We run car-body plants and need a floor-mounted six-axis robot arm. It lifts sub-assemblies out of one station, turns them and sets them down in the next. We would take 1,000 arms a year. They work three shifts, and our own fitters repair them.

Each arm must carry 210 kg at its tool flange, with the load's centre of gravity up to 200 mm in front of it. It must reach 2,700 mm from the middle of the foot to the wrist centre. It serves stations all round, including one directly behind that it must reach from either side. It should swing a full load through half a circle in 3 s and repeat a position within ±0.5 mm. If the power fails, the load must stay up.

At each station 1.7 m square of concrete floor is free, and the crane lifts 2.5 t. The halls reach 45 °C, with welding dust and oil mist. Our tools fit an ISO 9409-1-160-6-M10 flange, and their hoses run along the outside of the arm. Our cabinets hold six 400 V drives, a 24 V supply and an RS-422 link. We want one power plug and one data plug at the foot.

The running gear should last 15,000 h at a fifth of top speed on average. A motor must come off without taking the arm down. A damaged wrist has to be changed within one shift. Afterwards each axis must be set to its zero again at the station.

The maker is a foundry with its own machine shop. Its lathes take work up to 1.1 m long, and it can hob gear teeth but not grind them.

## Design

**What the load asks of each axis**

The worst case is the arm stretched level. The load weighs 2,060 N and its centre lies 430 mm beyond the wrist centre.

- Shoulder (A2): 2,060 N × 2.78 m = 5.7 kN m, plus about 6 kN m of the arm's own weight (estimate). That makes about 12 kN m.
- Elbow (A3): 2,060 N × 1.53 m = 3.2 kN m, plus about 1 kN m for wrist and forearm.
- Wrist (A4 and A5): 2,060 N × 0.43 m = 0.9 kN m, plus about 0.1 for the hand.
- Foot (A1): no weight, only inertia. That is about 3,200 kg m², of which the load is 210 × 3.13² = 2,060.

**Links, and a beam on one side only**

The shoulder stands 350 mm in front of A1. The link arm is 1,250 mm long, and the wrist centre lies 1,100 mm along and 55 mm below the elbow. Stretched, that is 350 + 1,250 + 1,101 = 2,701 mm.

The link arm is a single box beam to the right of the middle plane, so forearm and motors swing past it. A fork would put a second beam in the way of the elbow motor on the left. The price is torsion, but even A1's peak of 14 kN m makes only 14,000,000 / (2 × 250 × 274 × 12) = 8.5 MPa of shear in the closed box.

**Holding up the shoulder**

A main motor stands at 27 N m. Through 208:1 at 84% that gives 4.7 kN m, far short of 12. Something else must carry the rest.

- A counterweight 0.6 m behind the shoulder would need 6,870 / (9.81 × 0.6) = 1,170 kg. That takes arm and plate to about 3 t, past the crane's 2.5.
- A coil spring with the same force must rise from 23 to 37 kN over 231 mm, which is 60 N/mm. It would be squeezed by 617 mm at the end, more than the whole unit's 530 mm.
- Nitrogen over oil fits. A 63 mm bore with a 36 mm rod leaves 2,100 mm². At 176 bar and a lever of 186 mm it gives 6.9 kN m with the link level.

Two 0.75 litre accumulators lie beside the cylinder. After a fast stroke in air of 55 °C the pressure is estimated at 280 bar; the burst disc is for 330.

**Turning more than a full circle**

A fixed lug and buffer lose their own width from the circle, so they can't allow ±185°. Here a cast ring lies loose round the column's hub. A buffer on the column drags it until it meets a lug on the base at 187°. The buffer takes about 3.6 kJ in 50 mm.

**Main drives**

A1, A2 and A3 share one motor and one kind of bought two-stage cycloidal reducer, with less than 1 arcmin of play. The two large units are rated for 7,000 N m, the elbow's for 4,900. A1 peaks at 14,000 N m, which is 4.4 rad/s² on the stretched arm. Half a circle at 86°/s then takes 180/86 + 0.34 = 2.4 s. Bearings inside each reducer carry everything beyond the joint.

The elbow motor sits on the left and its reducer on the right. The pinion crosses above the wrist shafts. The 55 mm offset leaves 5 mm between the 52 mm pinion and the 48 mm tube.

**Wrist motors at the back**

Three 12 kg motors in the wrist would add 36 × 9.81 × 1.44 m = 0.5 kN m at the elbow, which is all its margin. They hang behind the forearm instead and drive through three shafts, one inside the other. No cable has to enter the wrist, so A4 and A6 can turn ±350°.

- A4 and A5 drive through toothed belts, 24 to 33 teeth, and 118:1 reducers. 11 × 1.375 × 118 × 0.73 gives 1,300 N m.
- The A6 motor turns its shaft directly, and a 97:1 reducer behind the flange makes 770 N m of it. That holds a load 370 mm off its axis.
- Mitre gears and two side belts lead A5 and A6 across the wrist. The peak of A5 pulls its belt with 3,200 / 119 / 0.73 / 0.0306 m = 1,200 N, so we buy belts for 1,400 N.

The A6 shaft is 16 mm thick and 1,115 mm long, too long for the lathes. It is sawn from ready-ground hardened shafting and only milled and ground at its ends. Held at its ends alone it would whirl near 1,700 rpm, and it runs at 2,975. Two needle bearings about 700 mm apart lift that to 4,000 or more. The mitre gears are bought as ground pairs, since the shop can't grind teeth.

**Castings and their metals**

At 1,000 a year, four sets a working day, sand casting suits the large hollow bodies. It asks for 1.5° of draft, 4 mm of stock on most machined faces, and openings through which cores are held and cleared.

Base, column and link arm are ductile iron. The link arm bears an estimated 135 MPa where its rear wall opens for the balance rod, too much for cast aluminium under repeated load. The iron's own fatigue there, with torsion, is still to be worked out. Forearm and wrist are A356, because every kilogram there loads A2 and A3. The other shafts and the pulleys are turned, and sheet covers are laser-cut.

**Standing on the floor**

A steel plate 1,500 mm square and 30 mm thick carries eight anchors and takes the base's eight M24 bolts. The outer anchors stand at ±710 mm, against a bolt circle of only 960 mm on the base. Their pull on the buyer's concrete has yet to be calculated. A 60 mm plate would weigh 1,060 kg and bring the whole to the crane's limit.

**Cables, dust and oil**

Two boxes at the rear of the base take the two plugs. The cables make a 1,900 mm rolling loop behind a steel band round the base. They run in a conduit of 37 mm bore to the link arm, then in one of 29 mm over the elbow, where it must bend more. Bosses on the forearm take hose brackets. Shafts leave the oil through lip seals, and the side and belt covers sit on gaskets.

**Assembly and repair**

The plate is anchored first and the base bolted to it. Column, link arm and forearm follow, each bolted to the reducer of the joint before it. The wrist's shafts are threaded through the forearm, then the counterbalance is pinned in and charged.

Each motor unbolts from outside. Each axis has its brake in its motor, so whatever that axis holds up must be slung first. For A2 the link is also set upright, where the counterbalance has hardly any lever; nearer level it could lift the empty arm. The wrist comes off as a unit once its case bolts are out and the set screws of two rear pulleys are eased, through a window in the forearm and a hole beside it. For zeroing, a probe set on each axis in turn pushes a sprung feeler into a notch in the next link.

**Check against the brief**

- 210 kg: A3 to A6 hold it within their rated torque (A3 4.2 of 4.7 kN m, A4 and A5 1.0 of 1.3). A2 has 4.7 + 6.9 = 11.6 kN m against about 12, so holding full stretch on the motor without end is narrowly missed. That stays open: A2 needs a motor of 5,100 / 208 / 0.84 = 29.2 N m or more, or the buyer must agree that the brake takes over there. It is about as tight with the link at 45° and the forearm level (estimate). In moves of a few seconds the motor's peak carries the load.
- Reach: met, 2,701 mm.
- All round, from either side: met, ±185°.
- Half circle in 3 s: 2.4 s calculated, to be tested.
- ±0.5 mm: to be tested. 1 arcmin at A1 alone is 0.85 mm at the flange, most of the 1 mm allowed in all, so positions should be approached from one side. The buyer must say if the stations allow that; if not, A1 needs a reducer with less play.
- Power failure: met by calculation. The A2 brake holds 60 × 208 = 12.5 kN m besides the counterbalance, the A3 brake as much, those of A4 and A5 24 × 1.375 × 118 = 3.9 kN m, and that of A6 24 × 97 = 2.3 kN m.
- Floor area: met, 1.5 m square.
- Crane: met. The mass budget is 1,795 kg with the plate; the pieces add up to an estimated 1,970 kg, 10% over it. The castings must lose that, or the budget must rise.
- 45 °C: the counterbalance's pressure is worked out for 55 °C; the motors' torque at 45 °C must be had from their supplier, and the heat of motors and reducers is to be tested. Dust and oil mist: to be tested.
- Flange: met, six M10 on 160 mm. Supply and plugs: met, one power socket for six 400 V motors and their 24 V brakes, one data socket for 24 V and RS-422.
- Hoses: the forearm has bosses for their brackets; their run past the wrist and below the elbow is to be drawn, then tested.
- 15,000 h: the side-belt bearings are estimated at 20,000 h, to be tested. Reducers, belts and the other bearings still need their lives calculated.
- Motor change: met for A2 to A6, with the arm slung. The A1 motor can't lift straight out: a flange corner reaches 121 mm forward, and A2's reducer begins at 350 − 240 = 110. Once its pinion is clear, about 130 mm up, it can be moved back by 40 mm to pass; the rest of the way out, close past the link arm and the counterbalance, is to be tested. Wrist change in one shift: to be tested. Zeroing at the station: all six axes have feeler and notch; the probe isn't in the model yet, and its accuracy is to be tested.
- 1,000 a year: tooling not costed.

Weak spots remain. The A4 bearing sees an estimated 4,750 N m at the peak of A3, and it is bought for 5,000. That 5% rests on an estimate, so the moment must be worked out fully before release. The base, the column's saddle and the wrist body's neck may hide shrinkage, so first castings must be sectioned there. Some cut edges on the castings are deburred by hand.

design.py (build123d, millimetres) builds the pieces and their assembly, and ends with product, the parts list, where each made piece names the folder of its shop programs. Its other words: bodies: what moves as one, the first standing still; joins: how the copies of a body hold; joints: a tree, each at 0 in the pose drawn; loops: pins that close a linkage; couples: gears, screws, belts and cables; followers: pushed along until they touch; springs: their two ends; order: each copy with the way it comes from, and how far; show: about six seconds of the product at work; stands: false if it is held, hung or bolted down; mounted: what a wall, door or bench holds; pushed: stays until it is moved on; yearly: how many are made in a year; spec: the ratings, loads, sizes and flows of such a product; drives: what moves each axis; tools: tool points with their payload; harnesses: wires and cables with their ends, holds and runs, cut to length; tolerances: datums, sizes and fits that matter, by piece. Part 1 of 5:

FILE: design.py
"""Six-axis industrial arm for 210 kg, reach 2700 mm, on its floor plate.

Each link has a frame of its own: x forward, y to the robot's left, z up.
Round pieces stand along their own z. Turned outlines are (diameter, height).
"""
from bisect import bisect
from collections import namedtuple
from functools import cache
from itertools import accumulate
from math import acos, atan2, copysign, cos, degrees, hypot, pi, radians, sin, sqrt, tan

from build123d import *


# ---------------------------------------------------------------- axes and pose
PLATE_SIDE, PLATE_T = 1500, 30
A2_OUT, A2_UP, LINK_LENGTH = 350, 750, 1250
ARM_LENGTH, A4_DROP, FLANGE_OUT = 1100, 55, 230
POSE = {"A1": 5.5, "A2": -133.5, "A3": 139.5, "A4": 0, "A5": -6, "A6": 0}
LIMITS = {"A1": (-185, 185), "A2": (-146, 0), "A3": (-119, 155), "A4": (-350, 350), "A5": (-125, 125), "A6": (-350, 350)}
OVERRUN = 2  # degrees from a software limit to its stop

# ---------------------------------------------------------------- fits and standards
PRESS, SNUG, CLOSE, SLIP, RUN, LEAD_IN = 0.02, 0.005, 0.02, 0.04, 0.12, 0.5  # interference of a hub and of a ball bearing; play of a centring, a slip and a running fit; chamfer
STOCK, DRAFT = 4, 1.5  # on the machined faces of castings; degrees
LEAN = tan(radians(DRAFT))
PITCH, FINE = {3: 0.5, 4: 0.7, 5: 0.8, 6: 1, 8: 1.25, 10: 1.5, 12: 1.75, 16: 2, 20: 2.5, 24: 3}, {10: 1, 12: 1.5, 16: 1.5, 18: 1.5}
CLEAR = {3: 3.4, 4: 4.5, 5: 5.5, 6: 6.6, 8: 9, 10: 11, 12: 13.5, 16: 17.5, 24: 26}
CAP_HEAD = {3: (5.5, 2.5), 4: (7, 3), 5: (8.5, 4), 6: (10, 5), 8: (13, 6), 10: (16, 8), 12: (18, 10), 16: (24, 14)}  # ISO 4762: head, key
KEY_W, KEY_H, KEY_L, KEY_SEAT, KEY_WAY = 6, 4, 18, 2.5, 1.7  # DIN 6885-3; one size serves all shafts and tubes
SHIM = 0.5  # picked in steps of 0.05, to set the mesh of a mitre gear or the end play of a shaft

Seat = namedtuple("Seat", "face d top bottom cored fit", defaults=(0, False))  # a round cut in a casting
Round = namedtuple("Round", "outside inside", defaults=((),))


class Holes(namedtuple("Holes", "face at d depth kind seat above fine", defaults=("plain", None, 0, False))):
    """kind: plain, tap, tap through, ream or notch."""

    @property
    def pitch(self):
        return (FINE if self.fine else PITCH)[self.d] if self.kind.startswith("tap") else 0


class Bearing(namedtuple("Bearing", "bore d width")):
    @property
    def seat(self):
        """The housing's bore, K7."""
        return self.d - SNUG


B6202, B6006, B6907, B6911 = Bearing(15, 35, 11), Bearing(30, 55, 13), Bearing(35, 55, 10), Bearing(55, 80, 13)  # C3: their fits take 0.01 of the clearance
B6914, B3008, B22208 = Bearing(70, 100, 16), Bearing(40, 68, 21), Bearing(40, 80, 28)
HK1616, HK2020, HK3020, RNA4907 = Bearing(16, 22, 16), Bearing(20, 26, 20), Bearing(30, 37, 20), Bearing(42, 55, 20)  # needle bearings that run on their shafts
Circlip = namedtuple("Circlip", "d groove t slot rim")  # shaft or bore, the groove's diameter, thickness, the groove's width, radial width
SHAFT_30, SHAFT_40 = Circlip(30, 28.6, 1.5, 1.6, 3.5), Circlip(40, 37.5, 1.75, 1.85, 4.4)  # DIN 471
BORE_35, BORE_55, BORE_68 = Circlip(35, 37, 1.5, 1.6, 3.4), Circlip(55, 58, 2, 2.15, 5), Circlip(68, 71, 2.5, 2.65, 6.1)  # DIN 472
Seal = namedtuple("Seal", "shaft d width")  # DIN 3760


def up(z, x=0, y=0):
    return Plane((x, y, z), (1, 0, 0), (0, 0, 1))


def down(z, x=0, y=0):
    return Plane((x, y, z), (1, 0, 0), (0, 0, -1))


def left(y, x=0, z=0):
    return Plane((x, y, z), (1, 0, 0), (0, 1, 0))


def right(y, x=0, z=0):
    return Plane((x, y, z), (1, 0, 0), (0, -1, 0))


def front(x, y=0, z=0):
    return Plane((x, y, z), (0, 1, 0), (1, 0, 0))


def rear(x, y=0, z=0):
    return Plane((x, y, z), (0, 1, 0), (-1, 0, 0))


def turned_by(face, angle):
    return Plane(face.location * Rot(0, 0, angle))


def polar(r, angle):
    return r * cos(radians(angle)), r * sin(radians(angle))


def circle(d, count, first=0):
    return [polar(d / 2, first + 360 * k / count) for k in range(count)]


def groups(d, count, each, step, first=0):
    """Points on a circle in several groups."""
    return [polar(d / 2, first + 360 * g / count + step * (k - (each - 1) / 2)) for g in range(count) for k in range(each)]


def corners(x, y):
    return [(x, y), (-x, y), (-x, -y), (x, -y)]


def radial(r, z, angle, slope=0):
    """A face that looks away from the z axis."""
    return Plane((*polar(r, angle), z), (*polar(1, angle + 90), 0), (*polar(1, angle), slope))


def tangent(hub, r, z, angle, way, length):
    """The seat of a buffer that lies along a circle with its middle at an angle; way is 1 if it points counter-clockwise."""
    return Plane(turned_by(hub, angle).location * Plane((r, -way * length / 2, z), (1, 0, 0), (0, way, 0)).location)


def to_tip(r, width, length):
    """The angle from the middle of such a buffer to where a lug first touches it; the two lie flat when it is half squeezed."""
    return degrees(atan2(length / 2, r - width / 2))


def stepped(start, *steps, bore=False):
    """The outline of a shaft or bore from (diameter, end) steps, with a lead-in on every outer corner."""
    way, points = (-1 if bore else 1), []
    for k, (d, end) in enumerate(steps):
        first = k == 0 or way * (d - steps[k - 1][0]) > 3 * LEAD_IN
        last = k == len(steps) - 1 or way * (d - steps[k + 1][0]) > 3 * LEAD_IN
        points += [(d - way * 2 * LEAD_IN, start), (d, start + LEAD_IN)] if first else [(d, start)]
        points += [(d, end - LEAD_IN), (d - way * 2 * LEAD_IN, end)] if last else [(d, end)]
        start = end
    return tuple(points)


def bored(start, *steps):
    return stepped(start, *steps, bore=True)


def grooved(outline, clip, z, way=1):
    """An outline with the groove of a circlip that lies against a ring's face at z: over it, or under it if way is -1."""
    low, high = sorted((z, z + way * clip.slot))
    k = next(k for k, (a, b) in enumerate(zip(outline, outline[1:]), 1) if a[1] <= low < b[1])
    return (*outline[:k], (outline[k][0], low), (clip.groove, low), (clip.groove, high), (outline[k][0], high), *outline[k:])


def pilot(d):
    """The bore for a bought unit's spigot, with play for the scatter of its milling; the bolts carry the load."""
    return d + round(d / 1500, 2)


def gauged(d):
    """The bore for a spigot that brings gears or bearings into line: H7, finished to a gauge."""
    return d + CLOSE


def port(face, size, depth, above=0):
    """A fine thread through a wall, for a screw plug."""
    return Holes(face, CENTRE, size, depth, "tap through", above=above, fine=True)


def notch(face):
    """The cone into which a gauge's feeler drops at the axis's zero."""
    return Holes(face, CENTRE, 2, 4, "notch")


def gauge_seat(face, depth, above=0):
    """The thread of a gauge cartridge, and the spot face for its collar."""
    return Holes(face.offset(depth), CENTRE, 10, GAUGE_T + depth, "tap through", seat=(GAUGE_SPOT, depth), above=above)


def tapped(holes, face, size, depth, kind="tap"):
    """Tapped holes in a face, in the pattern of the piece that is screwed to it."""
    return Holes(face, holes.at, size, depth, kind)


CENTRE = [(0, 0)]

# ---------------------------------------------------------------- motors
Splines = namedtuple("Splines", "teeth root d width")  # ISO 14
SPLINE_PLAY, SPLINE_GAP = 0.12, 0.16  # a sliding fit, H11/d10 in the width; room on the diameters that don't centre
Motor = namedtuple("Motor", "side corner flange body length cap spigot bolts screw shaft shaft_length sockets bearing")
MAIN_MOTOR = Motor(192, 250, 18, 218, 280, 150, 180, 215, 12, Splines(8, 32, 38, 6), 58, (195, 245), Bearing(40, 80, 18))
WRIST_MOTOR = Motor(126, 164, 12, 160, 200, 108, 110, 130, 8, Splines(6, 21, 25, 5), 50, (140, 180), Bearing(30, 62, 16))
SOCKET_OUT = 20
TAIL, TAIL_CORE, TAIL_GAP, TAIL_L = Splines(6, 13, 16, 3.5), 11, 8, 26  # the long shaft's tail plugs into the A6 motor's hollow shaft

# ---------------------------------------------------------------- main reducers: output face at z = 0
Reducer = namedtuple("Reducer", "flange flange_end body length carrier pin_circle pin post_circle post bearing bolts ring")
PILOT, PILOT_IN = 8, 5
BIG = Reducer(480, 88, 380, 130, 350, 320, 10, 204, 60, Bearing(300, 346, 18),
              Holes(up(-PILOT), circle(432, 24, 7.5), CLEAR[16], 80, seat=(26, 50)), Holes(up(0), groups(306, 3, 6, 12, 60), 16, 28, "tap"))
SMALL = Reducer(356, 36, 290, 111, 240, 244, 8, 150, 44, Bearing(220, 262, 18),
                Holes(up(-PILOT), circle(324, 24, 7.5), CLEAR[12], 28, seat=(20, 13)), Holes(up(0), groups(190, 3, 5, 18, 60), 16, 24, "tap"))
PINS, THROW, CRANKS, DISC_T, HOLD_T = 52, 1.5, 3, 20, 27
SPUR_MODULE, PINION_TEETH, CRANK_TEETH, SPUR_W, SPUR_GAP, BACKLASH = 1.5, 18, 72, 17, 7, 0.1
CRANK_CIRCLE = SPUR_MODULE * (PINION_TEETH + CRANK_TEETH)
JOURNAL, ECCENTRIC, CENTRE_BORE = 36, 48, 60
MOTOR_RECESS_D, MOTOR_RECESS, MOTOR_SEAL = 256, 30, (184, 1.5)  # O-ring under the motor: bore, depth of its groove
PINION_END = BIG.length + SPUR_GAP + SPUR_W - MOTOR_RECESS
PINION_RELIEF = MAIN_MOTOR.shaft_length - 8  # the slotting tool runs out in a groove; the motor's shaft bears on the floor behind it
PINION_SEAL, PINION_TRACK, PINION_NECK = Seal(38, 50, 7), (71, 86), 90  # at A3: the teeth pass its lips with 4 mm all round, and a cone of 20 degrees leads the lips onto their track
PINION = Round((*stepped(8, (52, PINION_TRACK[0])), *[(PINION_SEAL.shaft, z) for z in PINION_TRACK], (35, PINION_NECK), (22, PINION_NECK),
                *stepped(PINION_NECK, (22, PINION_END - SPUR_W), (SPUR_MODULE * (PINION_TEETH + 2), PINION_END))[2:]),
               (*bored(8, (MAIN_MOTOR.shaft.root, PINION_RELIEF))[:2], (MAIN_MOTOR.shaft.root, PINION_RELIEF), (40, PINION_RELIEF), (40, MAIN_MOTOR.shaft_length),
                *bored(MAIN_MOTOR.shaft_length, (CLEAR[8], PINION_END))))
FILLER_R, FILLER_ANGLE, OIL_LEVEL = 143, 120, -27  # a port in the output face leads to the discs; a cross hole above the outer bearing vents it and marks the level
FILLER = port(up(0, *polar(FILLER_R, FILLER_ANGLE)), 16, 15)

# ---------------------------------------------------------------- wrist reducers: output face at z = 0
Cyclo = namedtuple("Cyclo", "flange flange_end body length carrier bearing bolts ratio")
CYCLO_PILOT, CYCLO_PILOT_IN, CYCLO_SHAFT, CYCLO_RECESS, CYCLO_DISCS = 6, 4, 60, 100, 28
CYCLO = Cyclo(236, 30, 190, 74, 156, Bearing(156, 188, 18), Holes(up(-CYCLO_PILOT), circle(213, 12, 15), CLEAR[10], 24, seat=(17, 11)), 118)
# The bearing of A4 alone carries wrist and load: 2100 N m at rest, and 4750 N m at the peak of A3
ROOT_CYCLO = CYCLO._replace(flange_end=40, length=84, bearing=Bearing(148, 188, 28), bolts=CYCLO.bolts._replace(depth=34, seat=(17, 21)))
HAND_CYCLO = Cyclo(206, 30, 160, 64, 150, Bearing(150, 166, 18), Holes(up(-CYCLO_PILOT), circle(184, 12, 15), CLEAR[8], 24, seat=(14, 10)), 97)
CYCLO_RING, HAND_RING = circle(130, 12, 15), groups(130, 6, 2, 18)
SEAL_TRACK = 25  # the input of A4 reaches back through a seal in the wrist root

# ---------------------------------------------------------------- conduit clamps, buffers and gauges
CONDUIT_BORE, CONDUIT_D, CLAMP_UP, CLAMP_W, CLAMP_FOOT = 37, 49.4, 33, 28, 10
ARM_CONDUIT_BORE, ARM_CONDUIT_D = 29, 39  # slides in the link clamp and arches over the elbow; one size thinner, to flex through the range of A3
CLAMP_HOLES, REDUCER_L = [(-41, 0), (41, 0)], 64  # a reducing clamp in the foot of the link arm grips the ends of both conduits
BUFFER_D, BUFFER_H, BUFFER_TIP, LUG_D = 50, 30, 0.8, 56
MAIN_BUFFER_D, MAIN_BUFFER_H, MAIN_BUFFER_STUD = 70, 100, 18  # takes the 3.6 kJ of the stretched, loaded arm in 50 mm, with about 150 kN at the end
# To zero an axis, a probe on its gauge cartridge pushes the sprung feeler into a notch in the next link; that is at 0 for all but two axes
ZEROED = {"A2": -90, "A3": 90}
GAUGE_IN, GAUGE_T, GAUGE_GAP, GAUGE_TOP, SPRING_SEAT, NOTCH_D = 13, 15, 4, 16, 1, 6
GAUGE_SPOT, GAUGE_STOCK = 22, 3  # the feeler's gap lies between two machined faces: a spot face under the cartridge, and a raised land round the notch
GAUGE_REACH, FEELER_D, FEELER_LIFT, FEELER_DROP, CLIP_BORE, CLIP_GROOVE, CLIP_T = GAUGE_T + GAUGE_GAP, 4, 1.5, 2.8, 3.2, 0.7, 0.6
CLIP_AT = (-GAUGE_IN - CLIP_GROOVE, 12)
GAUGE_SLOT_W, GAUGE_SLOT_FLOOR = 2, GAUGE_TOP - 2  # across the top, for a screwdriver 2 x 12 to DIN 5264
GAUGE = Round(stepped(-GAUGE_IN, (10, -3), (7.6, 0), (18, 8), (14, GAUGE_TOP)), ((FEELER_D, -GAUGE_IN), (FEELER_D, SPRING_SEAT), (8, SPRING_SEAT), (8, GAUGE_TOP)))
HOLDER_W, HOLDER_ENDS, HOLDER_PIN, HOLDER_SPAN, HOLDER_FLAT = 24, (-6, 92), 80, 30, 53  # carries the gauges of A4 and A6; two dowels locate it
HOLDER_DOWEL, HOLDER_DOWEL_IN = (4, 20), 8  # their holes are reamed through holder and housing while screwed together, and the two stay a pair
HOLDER_HOLES = [Holes(up(GAUGE_T, 0, HOLDER_SPAN / 2), [(0, -6), (0, 6)], CLEAR[5], GAUGE_T), Holes(up(GAUGE_T, 0, HOLDER_PIN), CENTRE, 10, GAUGE_T, "tap through"),
                Holes(up(GAUGE_T), [(0, 0), (0, HOLDER_SPAN)], HOLDER_DOWEL[0], GAUGE_T, "ream")]


def holder_seat(face):
    return Seat(Plane(face.location * Pos(0, HOLDER_SPAN / 2)), HOLDER_FLAT, 8, 0)


def holder_holes(face):
    return [tapped(HOLDER_HOLES[0], holder_seat(face).face, 5, 11.5), tapped(HOLDER_HOLES[2], face, HOLDER_DOWEL[0], HOLDER_DOWEL_IN + 1, "ream")]


# ---------------------------------------------------------------- floor plate and base
FOOT_D, FOOT_FLATS, FOOT_EDGE, FOOT_TOP = 1020, 904, 34, 100
BAND_LOW, BAND_HIGH, BAND_TOP, BAND_T, BAND_ARC = 887, 807, 298, 1.5, 179.6
BAND_SLOPE = (BAND_LOW - BAND_HIGH) / 2 / (BAND_TOP - FOOT_TOP)
BAND_SCREW_Z, BAND_SCREWS = 113, (-86, -76, 76, 86)
BAND_SCREW_R = BAND_LOW / 2 - BAND_SLOPE * (BAND_SCREW_Z - FOOT_TOP)
BAND_FACES = [radial(BAND_SCREW_R, BAND_SCREW_Z, a + half, BAND_SLOPE) for half in (0, 180) for a in BAND_SCREWS]
BAND_HOLES = [Holes(face, CENTRE, 7.5, 2, above=4) for face in BAND_FACES[:len(BAND_SCREWS)]]
A1_FACE, HUB_R, A1_CLOCK, A2_CLOCK = 308, 193, 25, 45
BASE_TOP, SUMP = A1_FACE - BIG.flange_end, 128  # about 7 l of oil cover the gears and both bearings
# A1 turns more than once: buffers on the column drag a trailing stop round until it meets a lug on the base
DRAG_BORE, DRAG_RING, DRAG_D, DRAG_T, DRAG_H, DRAG_ARC, DRAG_STOCK = 373, 424, 536, 22, 95, 52, 3
STOP_AT, STOP_ARC, STOP_CLEAR, STOP_TOP = 20, 32, BIG.flange + 8, A1_FACE - PILOT + DRAG_T
STOP_D, STOP_ROOT_ARC = 560, 80  # stop and lug meet on 36 x 22 mm, and under that the lug spreads into a buttress, for a blow of 135 kN
TROUGH_T, BASE_RIB = 20, 36  # neck and ribs stand on the floor plate
DRAG_TRAVEL = 180 - (DRAG_ARC + STOP_ARC) / 2
DRAG_SEATS = [Seat(down(0), STOP_D + 4, DRAG_STOCK, 0, DRAG_BORE - 2 * DRAG_STOCK), Seat(down(0), DRAG_BORE, 0, -DRAG_T - 0.5, DRAG_BORE - 2 * DRAG_STOCK, True),
              Seat(up(DRAG_T), 2 * HUB_R + 4, 0, -DRAG_STOCK, DRAG_BORE)]
FOOT_BOLTS, FOOT_SEAT = groups(960, 4, 2, 16, 45), 32
FOOT_PIN_AT, FOOT_PIN, FOOT_PIN_IN = 135, (20, 50), 19
FOOT_PINS = circle(960, 2, FOOT_PIN_AT)  # a round pin places the base, and a diamond pin only turns it into line
DIAMOND_D, DIAMOND_LAND, DIAMOND_WAIST = FOOT_PIN[0] - 0.06, 3, 14  # its head, e8, lets the holes' distance differ by 0.19 either way
DIAMOND_SHANK = FOOT_PIN[0] + 2 * PRESS  # s6, pressed into the plate
PLATE_EDGE = 1  # the flame-cut edge is dressed
ANCHORS = Holes(up(PLATE_T), corners(710, 710) + corners(600, 615), 18, PLATE_T)
PLATE_HOLES = [ANCHORS, Holes(up(PLATE_T), corners(198, 710), 18, PLATE_T),
               Holes(up(PLATE_T), FOOT_BOLTS, 24, PLATE_T, "tap through"), Holes(up(PLATE_T), FOOT_PINS, FOOT_PIN[0], FOOT_PIN_IN + 1, "ream")]
BOX_WALL, BOX_Y, BOX_Z, BOX_W, BOX_H, BOX_DEEP, BOX_FLOOR = -474, 102, 112, 196, 176, 140, 8
BOX_FEET, BOX_LID, BOX_ENTRY, ENTRY_D = corners(58, 62), corners(86, 76), (0, 48), 44
BOARD_W, BOARD_H, BOARD_T, BOARD_Y, SPACER = 166, 76, 1.6, -16, 12
BOARD_HOLES, RESOLVER_HEADERS, DATA_HEADER = corners(78, 32), [(21 * k - 62, 24) for k in range(6)], (63, 24)
DATA_NETS = ["+24V", "GND", "TX_P", "TX_N", "RX_P", "RX_N"]
BOARD_FEET = [(x, y + BOARD_Y) for x, y in BOARD_HOLES]
LID_T, GASKET_T, GASKET_SET, EARTH_AT, SOCKET_IN = 4, 1.5, 1.2, (-70, 36), 12  # the screws squeeze a gasket by a fifth
GROMMET_L, GROMMET_BORES = 20, (29, 15.5)  # split grommets grip the cables in the base's wall; their slit is left off
POWER_CUTOUT, POWER_SCREWS, DATA_CUTOUT, DATA_SCREWS, SOCKET_Y = (112, 36), corners(65, 16), 20, corners(11.3, 11.3), -20
BOX_FACES = [rear(BOX_WALL, y, BOX_Z) for y in (-BOX_Y, BOX_Y)]
BOX_HOLES = [Holes(up(BOX_DEEP), BOX_LID, 6, 14, "tap")]
BOX_FLOOR_HOLES = [Holes(up(BOX_FLOOR), BOX_FEET, CLEAR[8], BOX_FLOOR), Holes(up(BOX_FLOOR), BOARD_FEET, 3, BOX_FLOOR, "tap through"),
                   Holes(up(BOX_FLOOR), [EARTH_AT], CLEAR[6], BOX_FLOOR)]
BOX_WALL_TOP, A1_NOTCH, BASE_CLAMP = 204, up(299, BOX_WALL + 13), Plane(Rot(0, 0, 238) * up(34, 345).location)
BASE_PLUG = port(radial(218, SUMP + 8, 120), 16, 30, above=2)  # the drain
BASE_SEATS = [Seat(up(BASE_TOP), STOP_CLEAR - 2, STOCK, 0, 370), Seat(up(BASE_TOP), pilot(BIG.body), 0, -46, BIG.body - 2 * STOCK, True), Seat(down(0), 1040, STOCK, 0, 390),
              Seat(A1_NOTCH, 50, STOCK, 0)]
DRAINS = Holes(up(FOOT_EDGE), circle(640, 8, 22.5), CLEAR[6], TROUGH_T + 1)  # in the floor of the cable trough
BASE_HOLES = [Holes(up(FOOT_EDGE), FOOT_BOLTS, CLEAR[24], FOOT_EDGE, seat=(48, FOOT_EDGE - FOOT_SEAT)),
              Holes(up(FOOT_EDGE), FOOT_PINS, FOOT_PIN[0], FOOT_EDGE, "ream"), tapped(BIG.bolts, turned_by(up(BASE_TOP), A1_CLOCK), 16, 33),
              *[Holes(face, BOX_FEET, 8, 14, "tap") for face in BOX_FACES], Holes(BOX_FACES[0], [EARTH_AT], 6, 14, "tap"),
              *[Holes(face, CENTRE, 6, 16, "tap through") for face in BAND_FACES], Holes(BASE_CLAMP, CLAMP_HOLES, 6, 12, "tap"),
              notch(A1_NOTCH), BASE_PLUG, DRAINS]

# ---------------------------------------------------------------- rotating column
SKIRT_D, SKIRT_Z, DRUM_D, DECK, COLUMN_WALL = 890, 303, 730, 412, 14
A2_FACE, TOWER_Y, TUNNEL_D, TUNNEL_FLOOR = 33, 34, 356, 66
TOWER_ROWS = [  # height, rear, front, left side, fullness
    (400, -352, 358, 358, 2.05), (450, -385, 368, 346, 2.4), (500, -415, 402, 334, 2.9), (550, -432, 477, 320, 3.5), (600, -432, 535, 305, 4),
    (650, -395, 566, 290, 4.5), (700, -300, 583, 274, 5), (750, -200, 588, 258, 5), (800, -100, 583, 244, 5), (850, 0, 566, 230, 5),
    (900, 100, 535, 216, 5), (940, 180, 493, 203, 5), (965, 236, 452, 190, 5), (980, 285, 411, 175, 5), (987, 326, 372, 158, 5)]
TRUNNION, BALANCE_Y, BALANCE_PIN = (-335, 650), -265, (-195, -20)
BLOCK_DROP, BLOCK_T, BLOCK_L, BLOCK_FOOT, BLOCK_SPAN = 45, 34, 160, 30, 165
BLOCK_HOLES = Holes(up(BLOCK_FOOT - BLOCK_DROP), [(-62, 0), (62, 0)], CLEAR[16], BLOCK_FOOT)
PEDESTALS = [up(TRUNNION[1] - BLOCK_DROP, TRUNNION[0], BALANCE_Y + side * BLOCK_SPAN) for side in (-1, 1)]
WELL_D, WELL_FLOOR = 340, A1_FACE + 35  # the hub hangs under the deck as a cup
DRAG_SEAT, DRAG_SHOULDER, A1_BUFFER_R, A1_BUFFER_Z, A1_LUG_T = DRAG_BORE - 1, STOP_TOP - DRAG_STOCK + 0.5, 231, 361, 22
A1_BUFFER_AT = LIMITS["A1"][1] + OVERRUN - DRAG_TRAVEL + DRAG_ARC / 2 + to_tip(A1_BUFFER_R, BUFFER_TIP * MAIN_BUFFER_D, MAIN_BUFFER_H)
A1_BUFFERS = [tangent(Plane.XY, A1_BUFFER_R, A1_BUFFER_Z, STOP_AT + side * A1_BUFFER_AT, -side, MAIN_BUFFER_H) for side in (1, -1)]
GUARD_D, GUARD_T, GUARD_ARC = DRAG_D + 28, 8, 2 * (A1_BUFFER_AT + 16)  # a wall under the deck keeps the cables' loop out of the stops
# A2 ends forward where a horn of the link arm meets a block buffer on the tower's ear, and backward where its heel meets a buffer on the deck
A2_HUB, FORWARD_R, FORWARD_AT, BACK_R, BACK_AT, BACK_Y = right(0, A2_OUT, A2_UP), 269, 141, 330, 230, -92
BLOCK_BUFFER, EAR_T = (50, 85, 80), 60
FORWARD_BUFFER = tangent(A2_HUB, FORWARD_R, BLOCK_BUFFER[1] / 2 + GAUGE_GAP - TOWER_Y, FORWARD_AT, 1, BLOCK_BUFFER[2])
BACK_BUFFER = tangent(A2_HUB, BACK_R, -BACK_Y, BACK_AT, -1, MAIN_BUFFER_H)
EAR_HOLES = Holes(Plane(FORWARD_BUFFER.location * down(-EAR_T).location), [(-16, -22), (-16, 22)], CLEAR[8], EAR_T)
A1_GAUGE, A2_GAUGE_R, A2_GAUGE_AT, A2_LAND = A1_NOTCH.offset(GAUGE_REACH), 268, 264, TOWER_Y - STOCK
A1_GAUGE_SEAT, A2_NOTCH = gauge_seat(A1_GAUGE, GAUGE_STOCK), Plane(A2_HUB.location * Pos(*polar(A2_GAUGE_R, A2_GAUGE_AT), -A2_LAND))
TOWER_BOSSES, CHEEK_BOSS = Holes(left(304, 0, 640), [(70, 0), (-100, 0)], 16, 28, "tap through"), Holes(right(-455, -370, 445), [(-35, 0), (35, 0)], 12, 20, "tap")
SADDLE = 438  # a thick floor ties the counterbalance's cheeks to each other, a box the inner one to the tower
SADDLE_FOOT = [(-170, DECK - 4), (-120, 385), (-30, 330)]  # beside the drum its front runs down into the apron
BRIDGE = [(-174, DECK - 4), (-174, 524, 30), (-246, 598, 30), (-416, 598, 20), (-410, 510, 60), (-346, DECK - 4)]
BRIDGE_ROOM = [(-200, DECK + 4, 16), (-200, 524, 14), (-253, 581, 14), (-398, 581, 10), (-393, 515, 44), (-330, DECK + 4, 10)]
CONDUIT_EXIT, EXIT_SIZE, EXIT_R, EXIT_RIM = left(0, 252, DECK + 29), (66, 56), 24, 45  # under the shoulder; a rim inside doubles the tower's wall round it
BLOCK_DOWEL = Holes(down(-BLOCK_DROP), CENTRE, 16, 13, "ream")
COLUMN_CLAMPS = [Plane(Rot(0, 0, 235) * down(DECK - COLUMN_WALL, 290).location), Plane(Rot(0, 0, -40) * up(DECK, 298).location)]
COLUMN_SEATS = [Seat(down(A1_FACE - PILOT_IN), 390, STOCK, 0, 250), Seat(down(A1_FACE - PILOT_IN), pilot(BIG.carrier), 0, -PILOT_IN, 250, True),
                Seat(right(A2_FACE - PILOT_IN, A2_OUT, A2_UP), 470, STOCK, 0, 250),
                Seat(right(A2_FACE - PILOT_IN, A2_OUT, A2_UP), pilot(BIG.carrier), 0, -PILOT_IN, 250, True), Seat(A2_NOTCH, 36, STOCK, 0)]
A1_BOLTS = Holes(turned_by(up(WELL_FLOOR), A1_CLOCK), BIG.ring.at, CLEAR[16], WELL_FLOOR - A1_FACE, seat=(25, 1))
FILLER_WAY = Holes(A1_BOLTS.face, [polar(FILLER_R, FILLER_ANGLE)], CLEAR[16], A1_BOLTS.depth)
A2_BOLTS = Holes(turned_by(left(TUNNEL_FLOOR, A2_OUT, A2_UP), A2_CLOCK), BIG.ring.at, CLEAR[16], TUNNEL_FLOOR - A2_FACE, seat=(25, 2))
COLUMN_HOLES = [A1_BOLTS, A2_BOLTS, *[tapped(BLOCK_HOLES, face, 16, 33) for face in PEDESTALS],
                *[Holes(face, CLAMP_HOLES, 6, COLUMN_WALL + 1, kind) for face, kind in zip(COLUMN_CLAMPS, ("tap", "tap through"))],
                *[tapped(BLOCK_DOWEL, face, 16, 17, "ream") for face in PEDESTALS], *[Holes(face, CENTRE, 12, A1_LUG_T, "tap through") for face in A1_BUFFERS],
                Holes(BACK_BUFFER, CENTRE, 12, 22, "tap"), EAR_HOLES, FILLER_WAY, TOWER_BOSSES, CHEEK_BOSS, A1_GAUGE_SEAT, notch(A2_NOTCH)]

# ---------------------------------------------------------------- counterbalance: z from the trunnion to the rod eye
BALANCE_D, DRUM_T, REAR_PLATE, YOKE_T, FRONT_PLATE = 286, 1.5, (-175, -157), 60, (315, 355)
DRUM_BORE, DRUM_LAP, SHELL_LAP, SHELL_ARC = 276, 5, 12, 179.4  # the front drum is two half shells, which come off for work on the accumulators
CYLINDER_BORE, CYLINDER_D, ROD_D, TUBE_IN, GLAND_D = 63, 75, 36, 6, 54
TIE_AT, TIE_D = circle(170, 4, 45), 12
VESSEL_AT, VESSEL_D, VESSEL_L = circle(176, 2, 90), 90, 250
EYE_D, EYE_T, EYE_NECK, ROD_LENGTH, PISTON_T = 104, 44, 100, 488, 46
PEAK_BAR = 280  # filled to 110 bar; the nitrogen heats as a fast stroke squeezes it, and comes to this at A2's front stop in air of 55 C
TRUNNION_D, TRUNNION_IN, TRUNNION_L, BUSH_D, BUSH_L, BUSH_FLANGE = 40, 100, 82, 44, 26, 2

# ---------------------------------------------------------------- link arm
LINK_WALL, HUB_D, HUB_BACK, CUP_D, CUP_FLOOR, A3_FACE = 12, 470, -200, 256, -212, -177
HUB_FACE = A2_FACE - BIG.flange_end
LINK_ROWS = [  # along, outer side, inner side, half width
    (-95, -345, -80, 200), (0, -360, -72, 204), (120, -378, -88, 190), (240, -396, -122, 170), (400, -413, -146, 152), (560, -422, -160, 143),
    (700, -420, -173, 140), (880, -404, -190, 140), (1040, -376, -196, 144), (1160, -345, -193, 151), (1250, -318, -188, 155),
    (1300, -301, -187, 147), (1345, -285, -187, 122), (1380, -272, -188, 84), (1398, -264, -190, 46), (1404, -258, -193, 18)]
LINK_PADS = [Plane((0, -408, 213.5), (1, 0, 0), (0, -1, -0.15)), Plane((0, -385, 1074.5), (1, 0, 0), (0, -1, 0.24))]
LINK_PAD_T, PIN_FACE, PIN_IN = 36, -238, 45
EYE_WAY_R, EYE_WAY_WALL = 32, -168  # where the rear wall opens for the rod eye its corner is round, and it thickens inward to this flat
RIB_T, RIB_END, LUG_FOOT, CORE_HOLE_AT = 16, -250, 104, 760  # a rib crosses the beam under each lug of A3; the inner wall has a core hole
HORN_D, HORN_ARC, HORN_TIP, HEEL_W = 580, 17, A2_LAND - GAUGE_GAP, 48
HORN_AT = FORWARD_AT + to_tip(FORWARD_R, BLOCK_BUFFER[0], BLOCK_BUFFER[2]) + 90 + LIMITS["A2"][1] + OVERRUN
HEEL_AT = BACK_AT - to_tip(BACK_R, BUFFER_TIP * MAIN_BUFFER_D, MAIN_BUFFER_H) + 90 + LIMITS["A2"][0] - OVERRUN
A3_NOTCH = right(-172, 200, 45)
A2_GAUGE, A3_GAUGE = right(A2_LAND - GAUGE_REACH, *polar(A2_GAUGE_R, A2_GAUGE_AT)), Plane(Pos(0, 0, LINK_LENGTH) * A3_NOTCH.offset(GAUGE_REACH).location)
LINK_GAUGE_SEATS = [gauge_seat(face, GAUGE_STOCK) for face in (A2_GAUGE, A3_GAUGE)]
LINK_SEATS = [Seat(left(HUB_FACE), 480, STOCK, 0, 360), Seat(left(HUB_FACE), pilot(BIG.body), 0, -46, BIG.body - 2 * STOCK, True),
              Seat(left(A3_FACE + PILOT_IN, 0, LINK_LENGTH), 310, STOCK, 0, 80), Seat(left(A3_FACE + PILOT_IN, 0, LINK_LENGTH), pilot(SMALL.carrier), 0, -PILOT_IN, 80, True),
              Seat(right(PIN_FACE, *BALANCE_PIN), 100, STOCK, 0), Seat(right(PIN_FACE, *BALANCE_PIN), B22208.bore, 0, -PIN_IN, 0, True)]
A3_BOLTS = Holes(right(CUP_FLOOR, 0, LINK_LENGTH), SMALL.ring.at, CLEAR[16], A3_FACE - CUP_FLOOR, seat=(25, 1))
LINK_PLUGS = [port(Plane(left(-118).location * radial(HUB_D / 2, 0, a).location), 16, 24) for a in (70, 97)]
LINK_HOLES = [tapped(BIG.bolts, left(HUB_FACE), 16, 33), A3_BOLTS, Holes(right(PIN_FACE + PIN_IN, *BALANCE_PIN), CENTRE, 12, 22, "tap"),
              Holes(right(-421, 0, 650), corners(88, 80), 16, 20, "tap through", seat=(24, 4), above=3),
              *[Holes(face, CLAMP_HOLES, CLEAR[6], LINK_PAD_T) for face in LINK_PADS], *LINK_PLUGS, *LINK_GAUGE_SEATS,
              *[Holes(Plane(left(-65).location * radial(HUB_D / 2, 0, a).location), CENTRE, 8, 12, "tap") for a in (60, 75, 90)]]

# ---------------------------------------------------------------- belts, HTD 8M
BELT_PITCH, BELT_W, BELT_T, BELT_LINE = 8, 20, 2.4, 0.686  # of the high-power grade: the peak of A5 pulls its wrist belt with 1220 N
GROOVE_R, GROOVE_DEEP, GROOVE_FLANK, GROOVE_TIP = 2.7, 3.55, 9, 0.9  # ISO 13050 H8M: root radius, depth, flank angle, tip radius
SMALL_TEETH, LARGE_TEETH, LANE, PULLEY_FLANGE = 24, 33, BELT_W + 2, 2  # a belt runs between the flanges of its two pulleys, which face each other
PULLEY_W, LANE_STEP = LANE + PULLEY_FLANGE, LANE + 2 * PULLEY_FLANGE
MOTOR_PITCH, CROSS = 165.6, 216  # centres of the pulleys, for belts 560-8M and 648-8M
ROLLER_D, ROLLER_L, ROLLER_HUB, ROLLER_THROW, ROLLER_FOOT, ROLLER_SEAT = 72, 28, 30, 4, 20, 18  # on the back of each wrist belt; turning its eccentric hub tensions the belt
WRIST_ROLLER = (-76, -20.9)  # its screw, from the first pulley
WRIST_ROLLERS = [WRIST_ROLLER, (-CROSS - WRIST_ROLLER[0], WRIST_ROLLER[1])]
ROLLER_SPACER = Round(stepped(0, (ROLLER_FOOT, LANE_STEP)), bored(0, (8.5, LANE_STEP)))

# ---------------------------------------------------------------- forearm
ARM_WALL, ARM_REAR, ARM_FRONT, ELBOW_D = 16, -232, 567, 356
ELBOW_FACE = A3_FACE + SMALL.flange_end
A3_MOTOR_Y = A3_FACE + SMALL.length + SPUR_GAP + PINION_END
ARM_ROWS = [  # along, bottom, top, half width, fullness
    (ARM_REAR - STOCK, -304, 194, 86, 6), (-120, -296, 188, 94, 4.6), (0, -266, 168, 112, 3.4), (120, -222, 126, 124, 2.7),
    (250, -190, 88, 127, 2.2), (380, -181, 73, 126, 2), (ARM_FRONT + STOCK, -178, 68, 123, 2)]
BULKHEAD, BULKHEAD_T, A4_BELT, REAR_WALL, PULLEY_WAY, TUBE_WAY = -132, 20, -160, 19, 96, 56
A4_BEARING, A4_BOSS = BULKHEAD - B6911.width - 2, 104  # the bearing sits in a boss behind the bulkhead, with 12 mm of wall to the oil room of A3
A5_BELT, A4_SCREWS, A5_SCREWS, A5_HUB = A4_BELT - LANE_STEP, (A4_BELT - A4_BEARING) / 2, 30, 36  # set screws and hub, from their pulley's flange
MOTOR_AT = [(0, MOTOR_PITCH), (0, -MOTOR_PITCH), (0, 0)]  # A4 below, A5 above, A6 between
# The plates of A4 and A5 slide on slots to tension their belts. Each carries its pulley on a bearing in its nose, so that the motor's shaft only turns it
MOTOR_PLATE, MOTOR_PLATE_T, PLATE_SCREWS, PLATE_SLOT, PLATE_NOSE, PLATE_RECESS, PLATE_LIP = (164, 140, 30), 16, corners(72, 28), 19, 82, 4.5, 3
MOTOR_PLATE_HOLES = Holes(up(MOTOR_PLATE_T), circle(WRIST_MOTOR.bolts, 4, 45), 8, MOTOR_PLATE_T, "tap through")
PULLEY_IN, PULLEY_COLLAR = {"A4": A4_BELT - LANE_STEP - ARM_REAR, "A5": A5_BELT - LANE_STEP - ARM_REAR}, PLATE_LIP + 1  # from the plate to its pulley's flange, and back to the bearing
PLATE_BORES = {axis: grooved(bored(1 - z, (61, PULLEY_COLLAR - z), (B3008.seat, MOTOR_PLATE_T - PLATE_RECESS), (gauged(WRIST_MOTOR.spigot), MOTOR_PLATE_T)), BORE_68, PULLEY_COLLAR + B3008.width - z)
               for axis, z in PULLEY_IN.items()}
ARM_BACK, ARM_BULKHEAD, ARM_NOSE = rear(ARM_REAR, 0, -A4_DROP), rear(BULKHEAD, 0, -A4_DROP), front(ARM_FRONT, 0, -A4_DROP)
# Through the side cover's window both belts are led onto their pulleys and plucked to measure their tension.
# The wrist comes off as a unit: its tubes slide out of their pulleys once the set screws are eased, that of A5 through a hole under the gasket
ARM_SIDE, SIDE_COVER, WINDOW, SIDE_COVER_T = left(96, -179, -A4_DROP), (90, 240, 14), (60, 210, 8), 3
SIDE_SCREWS = [(side * (SIDE_COVER[0] + WINDOW[0]) / 4, z) for side in (1, -1) for z in (-105, -35, 35, 105)]
SIDE_HOLES = [Holes(ARM_SIDE, SIDE_SCREWS, 5, 13.5, "tap"), Holes(ARM_SIDE, [(A5_BELT - A5_SCREWS - ARM_SIDE.origin.X, 0)], 5, 42)]
ARM_BOSSES = [Holes(left(y, x, -163), CENTRE, 10, 14, "tap") for x, y in ((-50, 118), (50, 118), (285, 97))]  # for the brackets of a tool's hoses
ARM_MEDALLION = left(129, 425, -A4_DROP)
SEAL_BOSS, SEAL_WAY, PINION_WAY = left(-11), 72, 44  # the pinion's seal goes in, and comes out, from the motor's side
ROOT_D, ROOT_L, ROOT_SPIGOT, ROOT_SEAM = 246, 113, 176, 51
ROOT_WALL, ROOT_SEAL = (42, 56), Seal(CYCLO_SHAFT, 75, 8)  # a wall with a shaft seal closes the gear room of A4
A3_BUFFERS, A3_LAND = [down(22, 210, -146), up(160, 210, -146)], (right(A3_NOTCH.origin.Y, 210, 91), 62, 144)
ARM_CLAMPS = [turned_by(front(238, -146, 96), 90), turned_by(left(100, 140, 130), 90), turned_by(left(98, -185, 128), 90)]
ARM_PLUGS = [port(Plane(right(-76).location * radial(ELBOW_D / 2 + 1, 0, a).location), 16, 34, above=2) for a in (68, 112)]
A4_HOLDER_AT, A4_HOLDER_R, A4_HOLDER_Z, NECK_D, NECK_L = 69, 119, 76, 180, 30
A4_HOLDER, ROOT_PLUGS = radial(A4_HOLDER_R, A4_HOLDER_Z, A4_HOLDER_AT), [port(radial(ROOT_D / 2, 62, a), 16, 32) for a in (15, 285)]
ROOT_HOLES = [Holes(up(ROOT_L), circle(213, 12), CLEAR[10], ROOT_L, seat=(17, 35)), tapped(ROOT_CYCLO.bolts, up(ROOT_L), 10, 25), *holder_holes(A4_HOLDER), *ROOT_PLUGS]
ROOT = Round(stepped(-5, (ROOT_SPIGOT - RUN - SLIP, 0), (ROOT_D, ROOT_SEAM), (ROOT_D - 3, ROOT_SEAM + 2), (ROOT_D, 108), (240, ROOT_L)),
             bored(-5, (160, ROOT_WALL[0]), (66, ROOT_WALL[1] - ROOT_SEAL.width), (ROOT_SEAL.d, ROOT_WALL[1]), (184, 66), (pilot(ROOT_CYCLO.body), ROOT_L)))
ARM_SEATS = [Seat(right(ELBOW_FACE), ELBOW_D + 4, STOCK, 0, 270), Seat(right(ELBOW_FACE), gauged(SMALL.body), 0, -37, SMALL.body - 2 * STOCK, True),  # runs out in the cored relief
             Seat(right(-38), PINION_WAY, 0, -28, PINION_WAY - 2 * STOCK, True), Seat(left(A3_MOTOR_Y), 258, STOCK, 0, SEAL_WAY), Seat(left(A3_MOTOR_Y), gauged(MAIN_MOTOR.spigot), 0, -5, SEAL_WAY, True),
             Seat(ARM_NOSE, 260, STOCK, 0, 160), Seat(ARM_NOSE, ROOT_SPIGOT, 0, -8, ROOT_SPIGOT - 2 * STOCK, True),
             Seat(ARM_BACK, gauged(WRIST_MOTOR.spigot), 0, -REAR_WALL - 3, WRIST_MOTOR.spigot - 2 * STOCK, True)]
PINION_SEAL_SEAT = Seat(SEAL_BOSS, PINION_SEAL.d, 0, -PINION_SEAL.width - 1, PINION_WAY, True)
A4_BEARING_SEAT = Seat(rear(A4_BEARING, 0, -A4_DROP), B6911.d, 0, A4_BEARING - BULKHEAD, TUBE_WAY, True)  # H7: this bearing floats as the forearm warms
ARM_HOLES = [tapped(SMALL.bolts, right(ELBOW_FACE), 12, 28), Holes(left(A3_MOTOR_Y), circle(MAIN_MOTOR.bolts, 4, 45), 12, 22, "tap through"),
             tapped(ROOT_HOLES[0], ARM_NOSE, 10, 25), Holes(ARM_BACK, [(x + u, y + v) for x, y in MOTOR_AT[:2] for u, v in PLATE_SCREWS], 8, 20, "tap"),
             tapped(MOTOR_PLATE_HOLES, ARM_BACK, 8, REAR_WALL, "tap through"), *[Holes(face, CENTRE, 10, 18, "tap") for face in A3_BUFFERS], *[Holes(face, CLAMP_HOLES, 6, 13, "tap") for face in ARM_CLAMPS],
             Holes(up(186, 140, 45), [(0, -30), (0, 25)], 12, 20, "tap"), Holes(up(226, -185), [(0, -32), (0, 32)], 12, 20, "tap"),
             *ARM_PLUGS, *SIDE_HOLES, *ARM_BOSSES, notch(A3_NOTCH)]

# ---------------------------------------------------------------- wrist: origin at the wrist centre
A4_FACE = ARM_FRONT + ROOT_L + ROOT_CYCLO.flange_end - ARM_LENGTH
WRIST_REAR, FORK, CHEEK, CHEEK_D, LEFT_CHEEK, CAP_FACE = A4_FACE - CYCLO_PILOT_IN, 115, 131, 194, 146, 142
WRIST_ROWS = [  # along, right side, left side, half height, fullness; a straight key passes above and below to the case bolts of A4, which is turned to reach each
    (WRIST_REAR - STOCK, -93, 93, 93, 2), (-345, -95, 95, 95, 2), (-290, -116, 108, 96, 2.5), (-216, -126, 132, 96.5, 3.4),
    (-120, -126, 144, 96.5, 4), (0, -126, 145, 95, 4.5)]
THROAT, THROAT_ANGLE, GEAR_BORE, CAP_BOSS = -137, 50, 104, 136
CHEEK_ROOT_R, NOSE_WAY = 60, 279  # the left cheek takes the torque of A5 and blends into the throat; the blend is relieved for the swing housing's nose
INNER_BELT = CHEEK + 2.5
OUTER_BELT = INNER_BELT + LANE_STEP
COVER_NOSE, COVER_TAIL, COVER_SPAN, COVER_H, COVER_NOTCH = 93, 76, 200, 62, 24

COVER_SCREWS = [polar(83, a) for a in (-72, -36, 0, 36, 72)] + [(x, side * (83 + x * (COVER_NOSE - COVER_TAIL) / COVER_SPAN)) for side in (1, -1) for x in (-30, -80, -130, -180)] \
    + [(x - COVER_SPAN, y) for x, y in (polar(66, 140), polar(66, 220))]
COVER_HOLES = Holes(up(COVER_NOTCH), COVER_SCREWS, CLEAR[6], COVER_NOTCH, seat=(11, 1))
Mitre = namedtuple("Mitre", "teeth face hub end")
MITRE_MODULE, MITRE_BACKLASH = 3, 0.05  # bought in ground pairs, for 11 m/s; their curved teeth have no spiral angle and are drawn straight
SMALL_MITRE, LARGE_MITRE = Mitre(20, 12, 32, 45), Mitre(32, 14, 48, 86)
# A ball bearing behind the gear locates each sleeve both ways; a needle bearing beside the pulley takes the pull of both side belts
NOSE_BEARING, CARTRIDGE_NEEDLES = SMALL_MITRE.end, CHEEK - RNA4907.width
CARTRIDGE_NOSE, CARTRIDGE_CLIP, CARTRIDGE_SEAT, COUNTER_BEARING = NOSE_BEARING - 7, NOSE_BEARING - SHIM, 103, FORK - 0.5
CARTRIDGE_SEAL, TUBE_SHAFT_SEAL, A6_SEAL = Seal(RNA4907.bore, 52, 8), Seal(32, 55, 8), Seal(16, 24, 4)  # every shaft leaves the oil through a shaft seal
CARTRIDGE_SEAL_AT, SLEEVE_SHOULDER = CARTRIDGE_NEEDLES - CARTRIDGE_SEAL.width - 1, NOSE_BEARING + B6907.width
CARTRIDGE = Round(stepped(CARTRIDGE_NOSE, (B6914.bore - CLOSE, CARTRIDGE_SEAT), (98, 113), (76, COUNTER_BEARING), (B6914.bore + SNUG, CHEEK)),
                  grooved(bored(CARTRIDGE_NOSE, (B6907.seat, SLEEVE_SHOULDER), (48, CARTRIDGE_SEAL_AT), (CARTRIDGE_SEAL.d, CARTRIDGE_NEEDLES), (RNA4907.d - PRESS, CHEEK)),
                          BORE_55, CARTRIDGE_CLIP, -1))
CARTRIDGE_HOLES = Holes(up(113), circle(87, 6, 30), CLEAR[5], 10, seat=(9, 5.5))
RETAINER, RETAINER_SCREWS = (92, 132, 2), circle(118, 3)  # the counter bearing of A5 floats by 0.5 between this ring and the cartridge's shoulder
SLEEVE_END, SHAFT_END = INNER_BELT + PULLEY_W, OUTER_BELT + PULLEY_W
SLEEVE_NOSE, SLEEVE_BORE, SLEEVE_SEAL = 30, HK2020.bore + 1, Seal(HK2020.bore, HK2020.d, 4)
SLEEVE_NEEDLES = SLEEVE_END - SLEEVE_SEAL.width - HK2020.width
BUSH_END = -A4_FACE - CROSS
REAR_6006 = BUSH_END - TUBE_SHAFT_SEAL.width - 2 - B6006.width
INPUT_BUSH = Round(stepped(LARGE_MITRE.end, (90, 128), (GEAR_BORE + PRESS, BUSH_END - 5), (112, BUSH_END)),
                   bored(LARGE_MITRE.end, (B6006.seat, LARGE_MITRE.end + B6006.width), (49, REAR_6006), (B6006.seat, BUSH_END)))
CAP_NOSE, CROSS_CLIP = LARGE_MITRE.end - 7, LARGE_MITRE.end + B6006.width + SHIM
CROSS_CAP = Round(stepped(CAP_NOSE, (72, 112), (GEAR_BORE - RUN, CAP_FACE), (132, CAP_FACE + 8)),
                  grooved(bored(CAP_NOSE, (B6006.seat, LARGE_MITRE.end + B6006.width), (48, 130), (16, CAP_FACE + 8)), BORE_55, LARGE_MITRE.end, -1))
CAP_HOLES = Holes(up(CAP_FACE + 8), circle(119, 6), CLEAR[5], 8, seat=(9, 5))
CAP_OIL_WAYS = [Holes(radial(36, 106, a), CENTRE, 8, 14) for a in (0, 180)]  # from the cap's filler past its bearing
HUB_COVER_T, HUB_SPIGOT = 16, FORK - 4 - LEFT_CHEEK  # of steel: it centres the A5 carrier in the cheek, and spreads the load of the bolts over the aluminium
HUB_COVER = Round((*stepped(HUB_SPIGOT, (CYCLO_RECESS - CLOSE, 0), (178, HUB_COVER_T))[:-2], (178, HUB_COVER_T - 3), (172, HUB_COVER_T)),
                  ((84, HUB_SPIGOT), (84, HUB_COVER_T - 5), (0, HUB_COVER_T - 5), (0, HUB_COVER_T)))
A5_BOLTS = Holes(up(HUB_COVER_T), CYCLO_RING, CLEAR[10], HUB_COVER_T, seat=(17, 10))
A5_NOTCH, BARREL_FLAT = left(FORK + 2 - GAUGE_GAP, -130), 103
A5_GAUGE = gauge_seat(A5_NOTCH.offset(GAUGE_REACH), 12, above=3)
# The barrel's flats meet the buffers of A5 at 126.5 degrees, and squeeze them by half before metal meets at 130.5
WRIST_BUFFER_D, WRIST_BUFFER_H, WRIST_BUFFER_IN, WRIST_BUFFER_AT, BUFFER_RECESS = 40, 18, 8, 46, 50
THROAT_FACES = [Plane((THROAT - WRIST_BUFFER_AT / tan(radians(THROAT_ANGLE)), 0, side * WRIST_BUFFER_AT), (0, 1, 0), (sin(radians(THROAT_ANGLE)), 0, side * cos(radians(THROAT_ANGLE))))
                for side in (1, -1)]
A5_BUFFERS, WRIST_DRAIN = [face.offset(-WRIST_BUFFER_IN) for face in THROAT_FACES], port(down(-95.5, -280), 16, 16, above=3)
WRIST_SEATS = [Seat(rear(WRIST_REAR), 200, STOCK, 0, 90), Seat(rear(WRIST_REAR), pilot(CYCLO.carrier), 0, -CYCLO_PILOT_IN, 96, True),
               Seat(rear(A4_FACE), 113, 0, -5, 96), Seat(rear(A4_FACE), GEAR_BORE, -5, -38, 96, True),
               Seat(right(-CHEEK), B6914.seat, 0, -17, 92, True), Seat(right(-CHEEK, -CROSS), 100, 0, CARTRIDGE_SEAT - CHEEK, 62),
               Seat(right(-CARTRIDGE_SEAT, -CROSS), B6914.bore, 0, -28, 62, True),
               Seat(left(LEFT_CHEEK), 200, STOCK, 0, 90), Seat(left(LEFT_CHEEK), CYCLO_RECESS, 0, HUB_SPIGOT - 1, 92, True),
               Seat(left(CAP_FACE, -CROSS), 140, 6, 0, 96), Seat(left(CAP_FACE, -CROSS), GEAR_BORE, 0, -34, 96, True)]
FORK_PAD = Seat(right(FORK), 170, 2, 0)
WRIST_HOLES = [Holes(rear(A4_FACE), CYCLO_RING, 10, 23, "tap"), Holes(right(-CHEEK), COVER_SCREWS, 6, 13, "tap"),
               tapped(CARTRIDGE_HOLES, right(-CARTRIDGE_SEAT, -CROSS), 5, 13), Holes(left(LEFT_CHEEK), CYCLO_RING, CLEAR[10], LEFT_CHEEK - FORK + 2),
               tapped(CAP_HOLES, left(CAP_FACE, -CROSS), 5, 14), A5_GAUGE, WRIST_DRAIN, *[Holes(face, CENTRE, 6, 9.5, "tap") for face in A5_BUFFERS],
               Holes(right(-CHEEK), WRIST_ROLLERS, 8, CHEEK - FORK, "tap through"), Holes(right(-CHEEK), RETAINER_SCREWS, 6, CHEEK - FORK, "tap through"),
               notch(Plane(front(ARM_FRONT - ARM_LENGTH).location * radial(NECK_D / 2, A4_HOLDER_Z + HOLDER_PIN, A4_HOLDER_AT).location))]
SWING_D, SWING_LEFT, SWING_RIGHT, BARREL_D, SWING_FRONT = 244, FORK - CYCLO.flange_end, -112, 224, 168
A6_FACE = SWING_FRONT + HAND_CYCLO.flange_end
A6_HOLDER = Plane(front(0).location * radial(100 + GAUGE_GAP, 130, 0).location)
SWING_PLUGS = [port(Plane(left(18).location * radial(SWING_D / 2, 0, a).location), 16, 21) for a in (120, 240)]  # fill and drain the room of the A5 and A6 gears
SWING_SEATS = [Seat(A5_NOTCH, 36, STOCK, 0), Seat(left(SWING_LEFT), 248, 28 + STOCK, 0, 150), Seat(left(SWING_LEFT), gauged(CYCLO.body), 0, -46, 80, True),
               Seat(right(SWING_RIGHT), 100, 0, CARTRIDGE_SEAT + SWING_RIGHT, 62), Seat(right(-CARTRIDGE_SEAT), B6914.bore, 0, -46, 62, True),
               Seat(front(SWING_FRONT), 230, STOCK, 0, 150), Seat(front(SWING_FRONT), gauged(HAND_CYCLO.body), 0, -36, 90, True),
               Seat(front(SWING_FRONT), 100, -36, CARTRIDGE_SEAT - SWING_FRONT, 62), Seat(front(CARTRIDGE_SEAT), B6914.bore, 0, -30, 62, True), holder_seat(A6_HOLDER)]
SWING_HOLES = [tapped(CYCLO.bolts, left(SWING_LEFT), 10, 25), tapped(HAND_CYCLO.bolts, front(SWING_FRONT), 8, 19),
               tapped(CARTRIDGE_HOLES, right(-CARTRIDGE_SEAT), 5, 13), tapped(CARTRIDGE_HOLES, front(CARTRIDGE_SEAT), 5, 13),
               *holder_holes(A6_HOLDER), Holes(front(SWING_FRONT - 36), circle(142, 2, 90), 12, 15), *SWING_PLUGS, notch(A5_NOTCH)]
TOOL_FACE = FLANGE_OUT - A6_FACE
TOOL_FLANGE = Round(((199, -CYCLO_PILOT_IN), (200, -3.5), (200, TOOL_FACE - 2), (196, TOOL_FACE)))  # ISO 9409-1-160-6-M10
TOOL_SEATS = [Seat(up(TOOL_FACE), 100, 0, -8, 0, True), Seat(down(-CYCLO_PILOT_IN), pilot(HAND_CYCLO.carrier), 0, -CYCLO_PILOT_IN, 0, True)]
TOOL_HOLES = [Holes(up(TOOL_FACE), HAND_RING, CLEAR[8], TOOL_FACE, seat=(14, 12)), Holes(up(TOOL_FACE), circle(160, 6, 30), 10, 18, "tap"),
              Holes(up(TOOL_FACE), [polar(80, 0)], 10, 12, "ream"), notch(radial(100, A6_HOLDER.origin.X + HOLDER_PIN - A6_FACE, 0))]

# ---------------------------------------------------------------- shafts, with the heights of their keys
APEX = ARM_LENGTH - CROSS  # the long shafts are measured back from the first mitre gears
TUBE_NEEDLES, A4_JOURNAL = APEX - A4_BELT + PULLEY_W - HK3020.width, 45
A4_TUBE = Round(stepped(BUSH_END + 30, (A4_JOURNAL + PRESS, BUSH_END + ROOT_CYCLO.length + SEAL_TRACK), (48, APEX - A4_BEARING - B6911.width), (A4_JOURNAL, APEX - A4_BELT + PULLEY_W)),
                ((36, BUSH_END + 30), (36, TUBE_NEEDLES), (HK3020.d, TUBE_NEEDLES), *bored(TUBE_NEEDLES, (HK3020.d, TUBE_NEEDLES + HK3020.width))[2:]))
A5_NOSE, A5_TAIL, A5_SHOULDER, A5_TUBE_D, A5_TUBE_BORE = 60, APEX - A5_BELT + A5_HUB, REAR_6006 + B6006.width + SHIM, 32, 20
A5_TRACK = TUBE_SHAFT_SEAL.shaft - 0.1  # ground within h11
# Two sealed needle bearings, each against a shoulder in the A5 tube, carry the A6 shaft: between them it would whirl at 4000 rpm or more, and it runs at 2975
STEADY_DEEP, STEADY_ENTRY = 180, (22.2, 160)
STEADIES = (A5_NOSE + STEADY_DEEP - HK1616.width, A5_TAIL - STEADY_DEEP)
STEADY_SEAT = (STEADY_ENTRY, (HK1616.d, STEADY_ENTRY[1]), (HK1616.d, STEADY_DEEP), (A5_TUBE_BORE, STEADY_DEEP))  # from either end
A5_TUBE = Round((*stepped(A5_NOSE, (B6006.bore + SNUG, A5_SHOULDER))[:2], (B6006.bore + SNUG, A5_SHOULDER), (A5_TRACK, A5_SHOULDER), (A5_TRACK, BUSH_END + 6), (A5_TUBE_D, BUSH_END + 6),
                 (A5_TUBE_D, TUBE_NEEDLES - 8), (HK3020.bore, TUBE_NEEDLES - 4), *stepped(TUBE_NEEDLES, (HK3020.bore, A5_TAIL))[2:]),
                (*bored(A5_NOSE, (A6_SEAL.d, A5_TAIL))[:2], (A6_SEAL.d, A5_NOSE + A6_SEAL.width), (STEADY_ENTRY[0], A5_NOSE + A6_SEAL.width),
                 *[(d, A5_NOSE + z) for d, z in STEADY_SEAT], *[(d, A5_TAIL - z) for d, z in STEADY_SEAT[::-1]], (STEADY_ENTRY[0], A5_TAIL)))
A6_NOSE, HUB_FLOOR, A6_TAIL = 24, SMALL_MITRE.end + B6202.width, APEX - ARM_REAR + TAIL_L - 3  # the tail floats 3 mm short of its socket's floor
SUPPORT_RING = (15.05, 22, 1.5)  # DIN 988: hard and sharp-edged, between the bearing and the shaft's low shoulder
A6_JOURNAL, A6_SHOULDER, A6_EDGE = B6202.bore + 2 * SNUG, HUB_FLOOR + SUPPORT_RING[2], 0.3
A6_SHAFT = Round(((A6_JOURNAL - 2 * A6_EDGE, A6_NOSE), (A6_JOURNAL, A6_NOSE + A6_EDGE), (A6_JOURNAL, A6_SHOULDER), (TAIL.d, A6_SHOULDER),
                  (TAIL.d, A6_TAIL - A6_EDGE), (TAIL.d - 2 * A6_EDGE, A6_TAIL)))
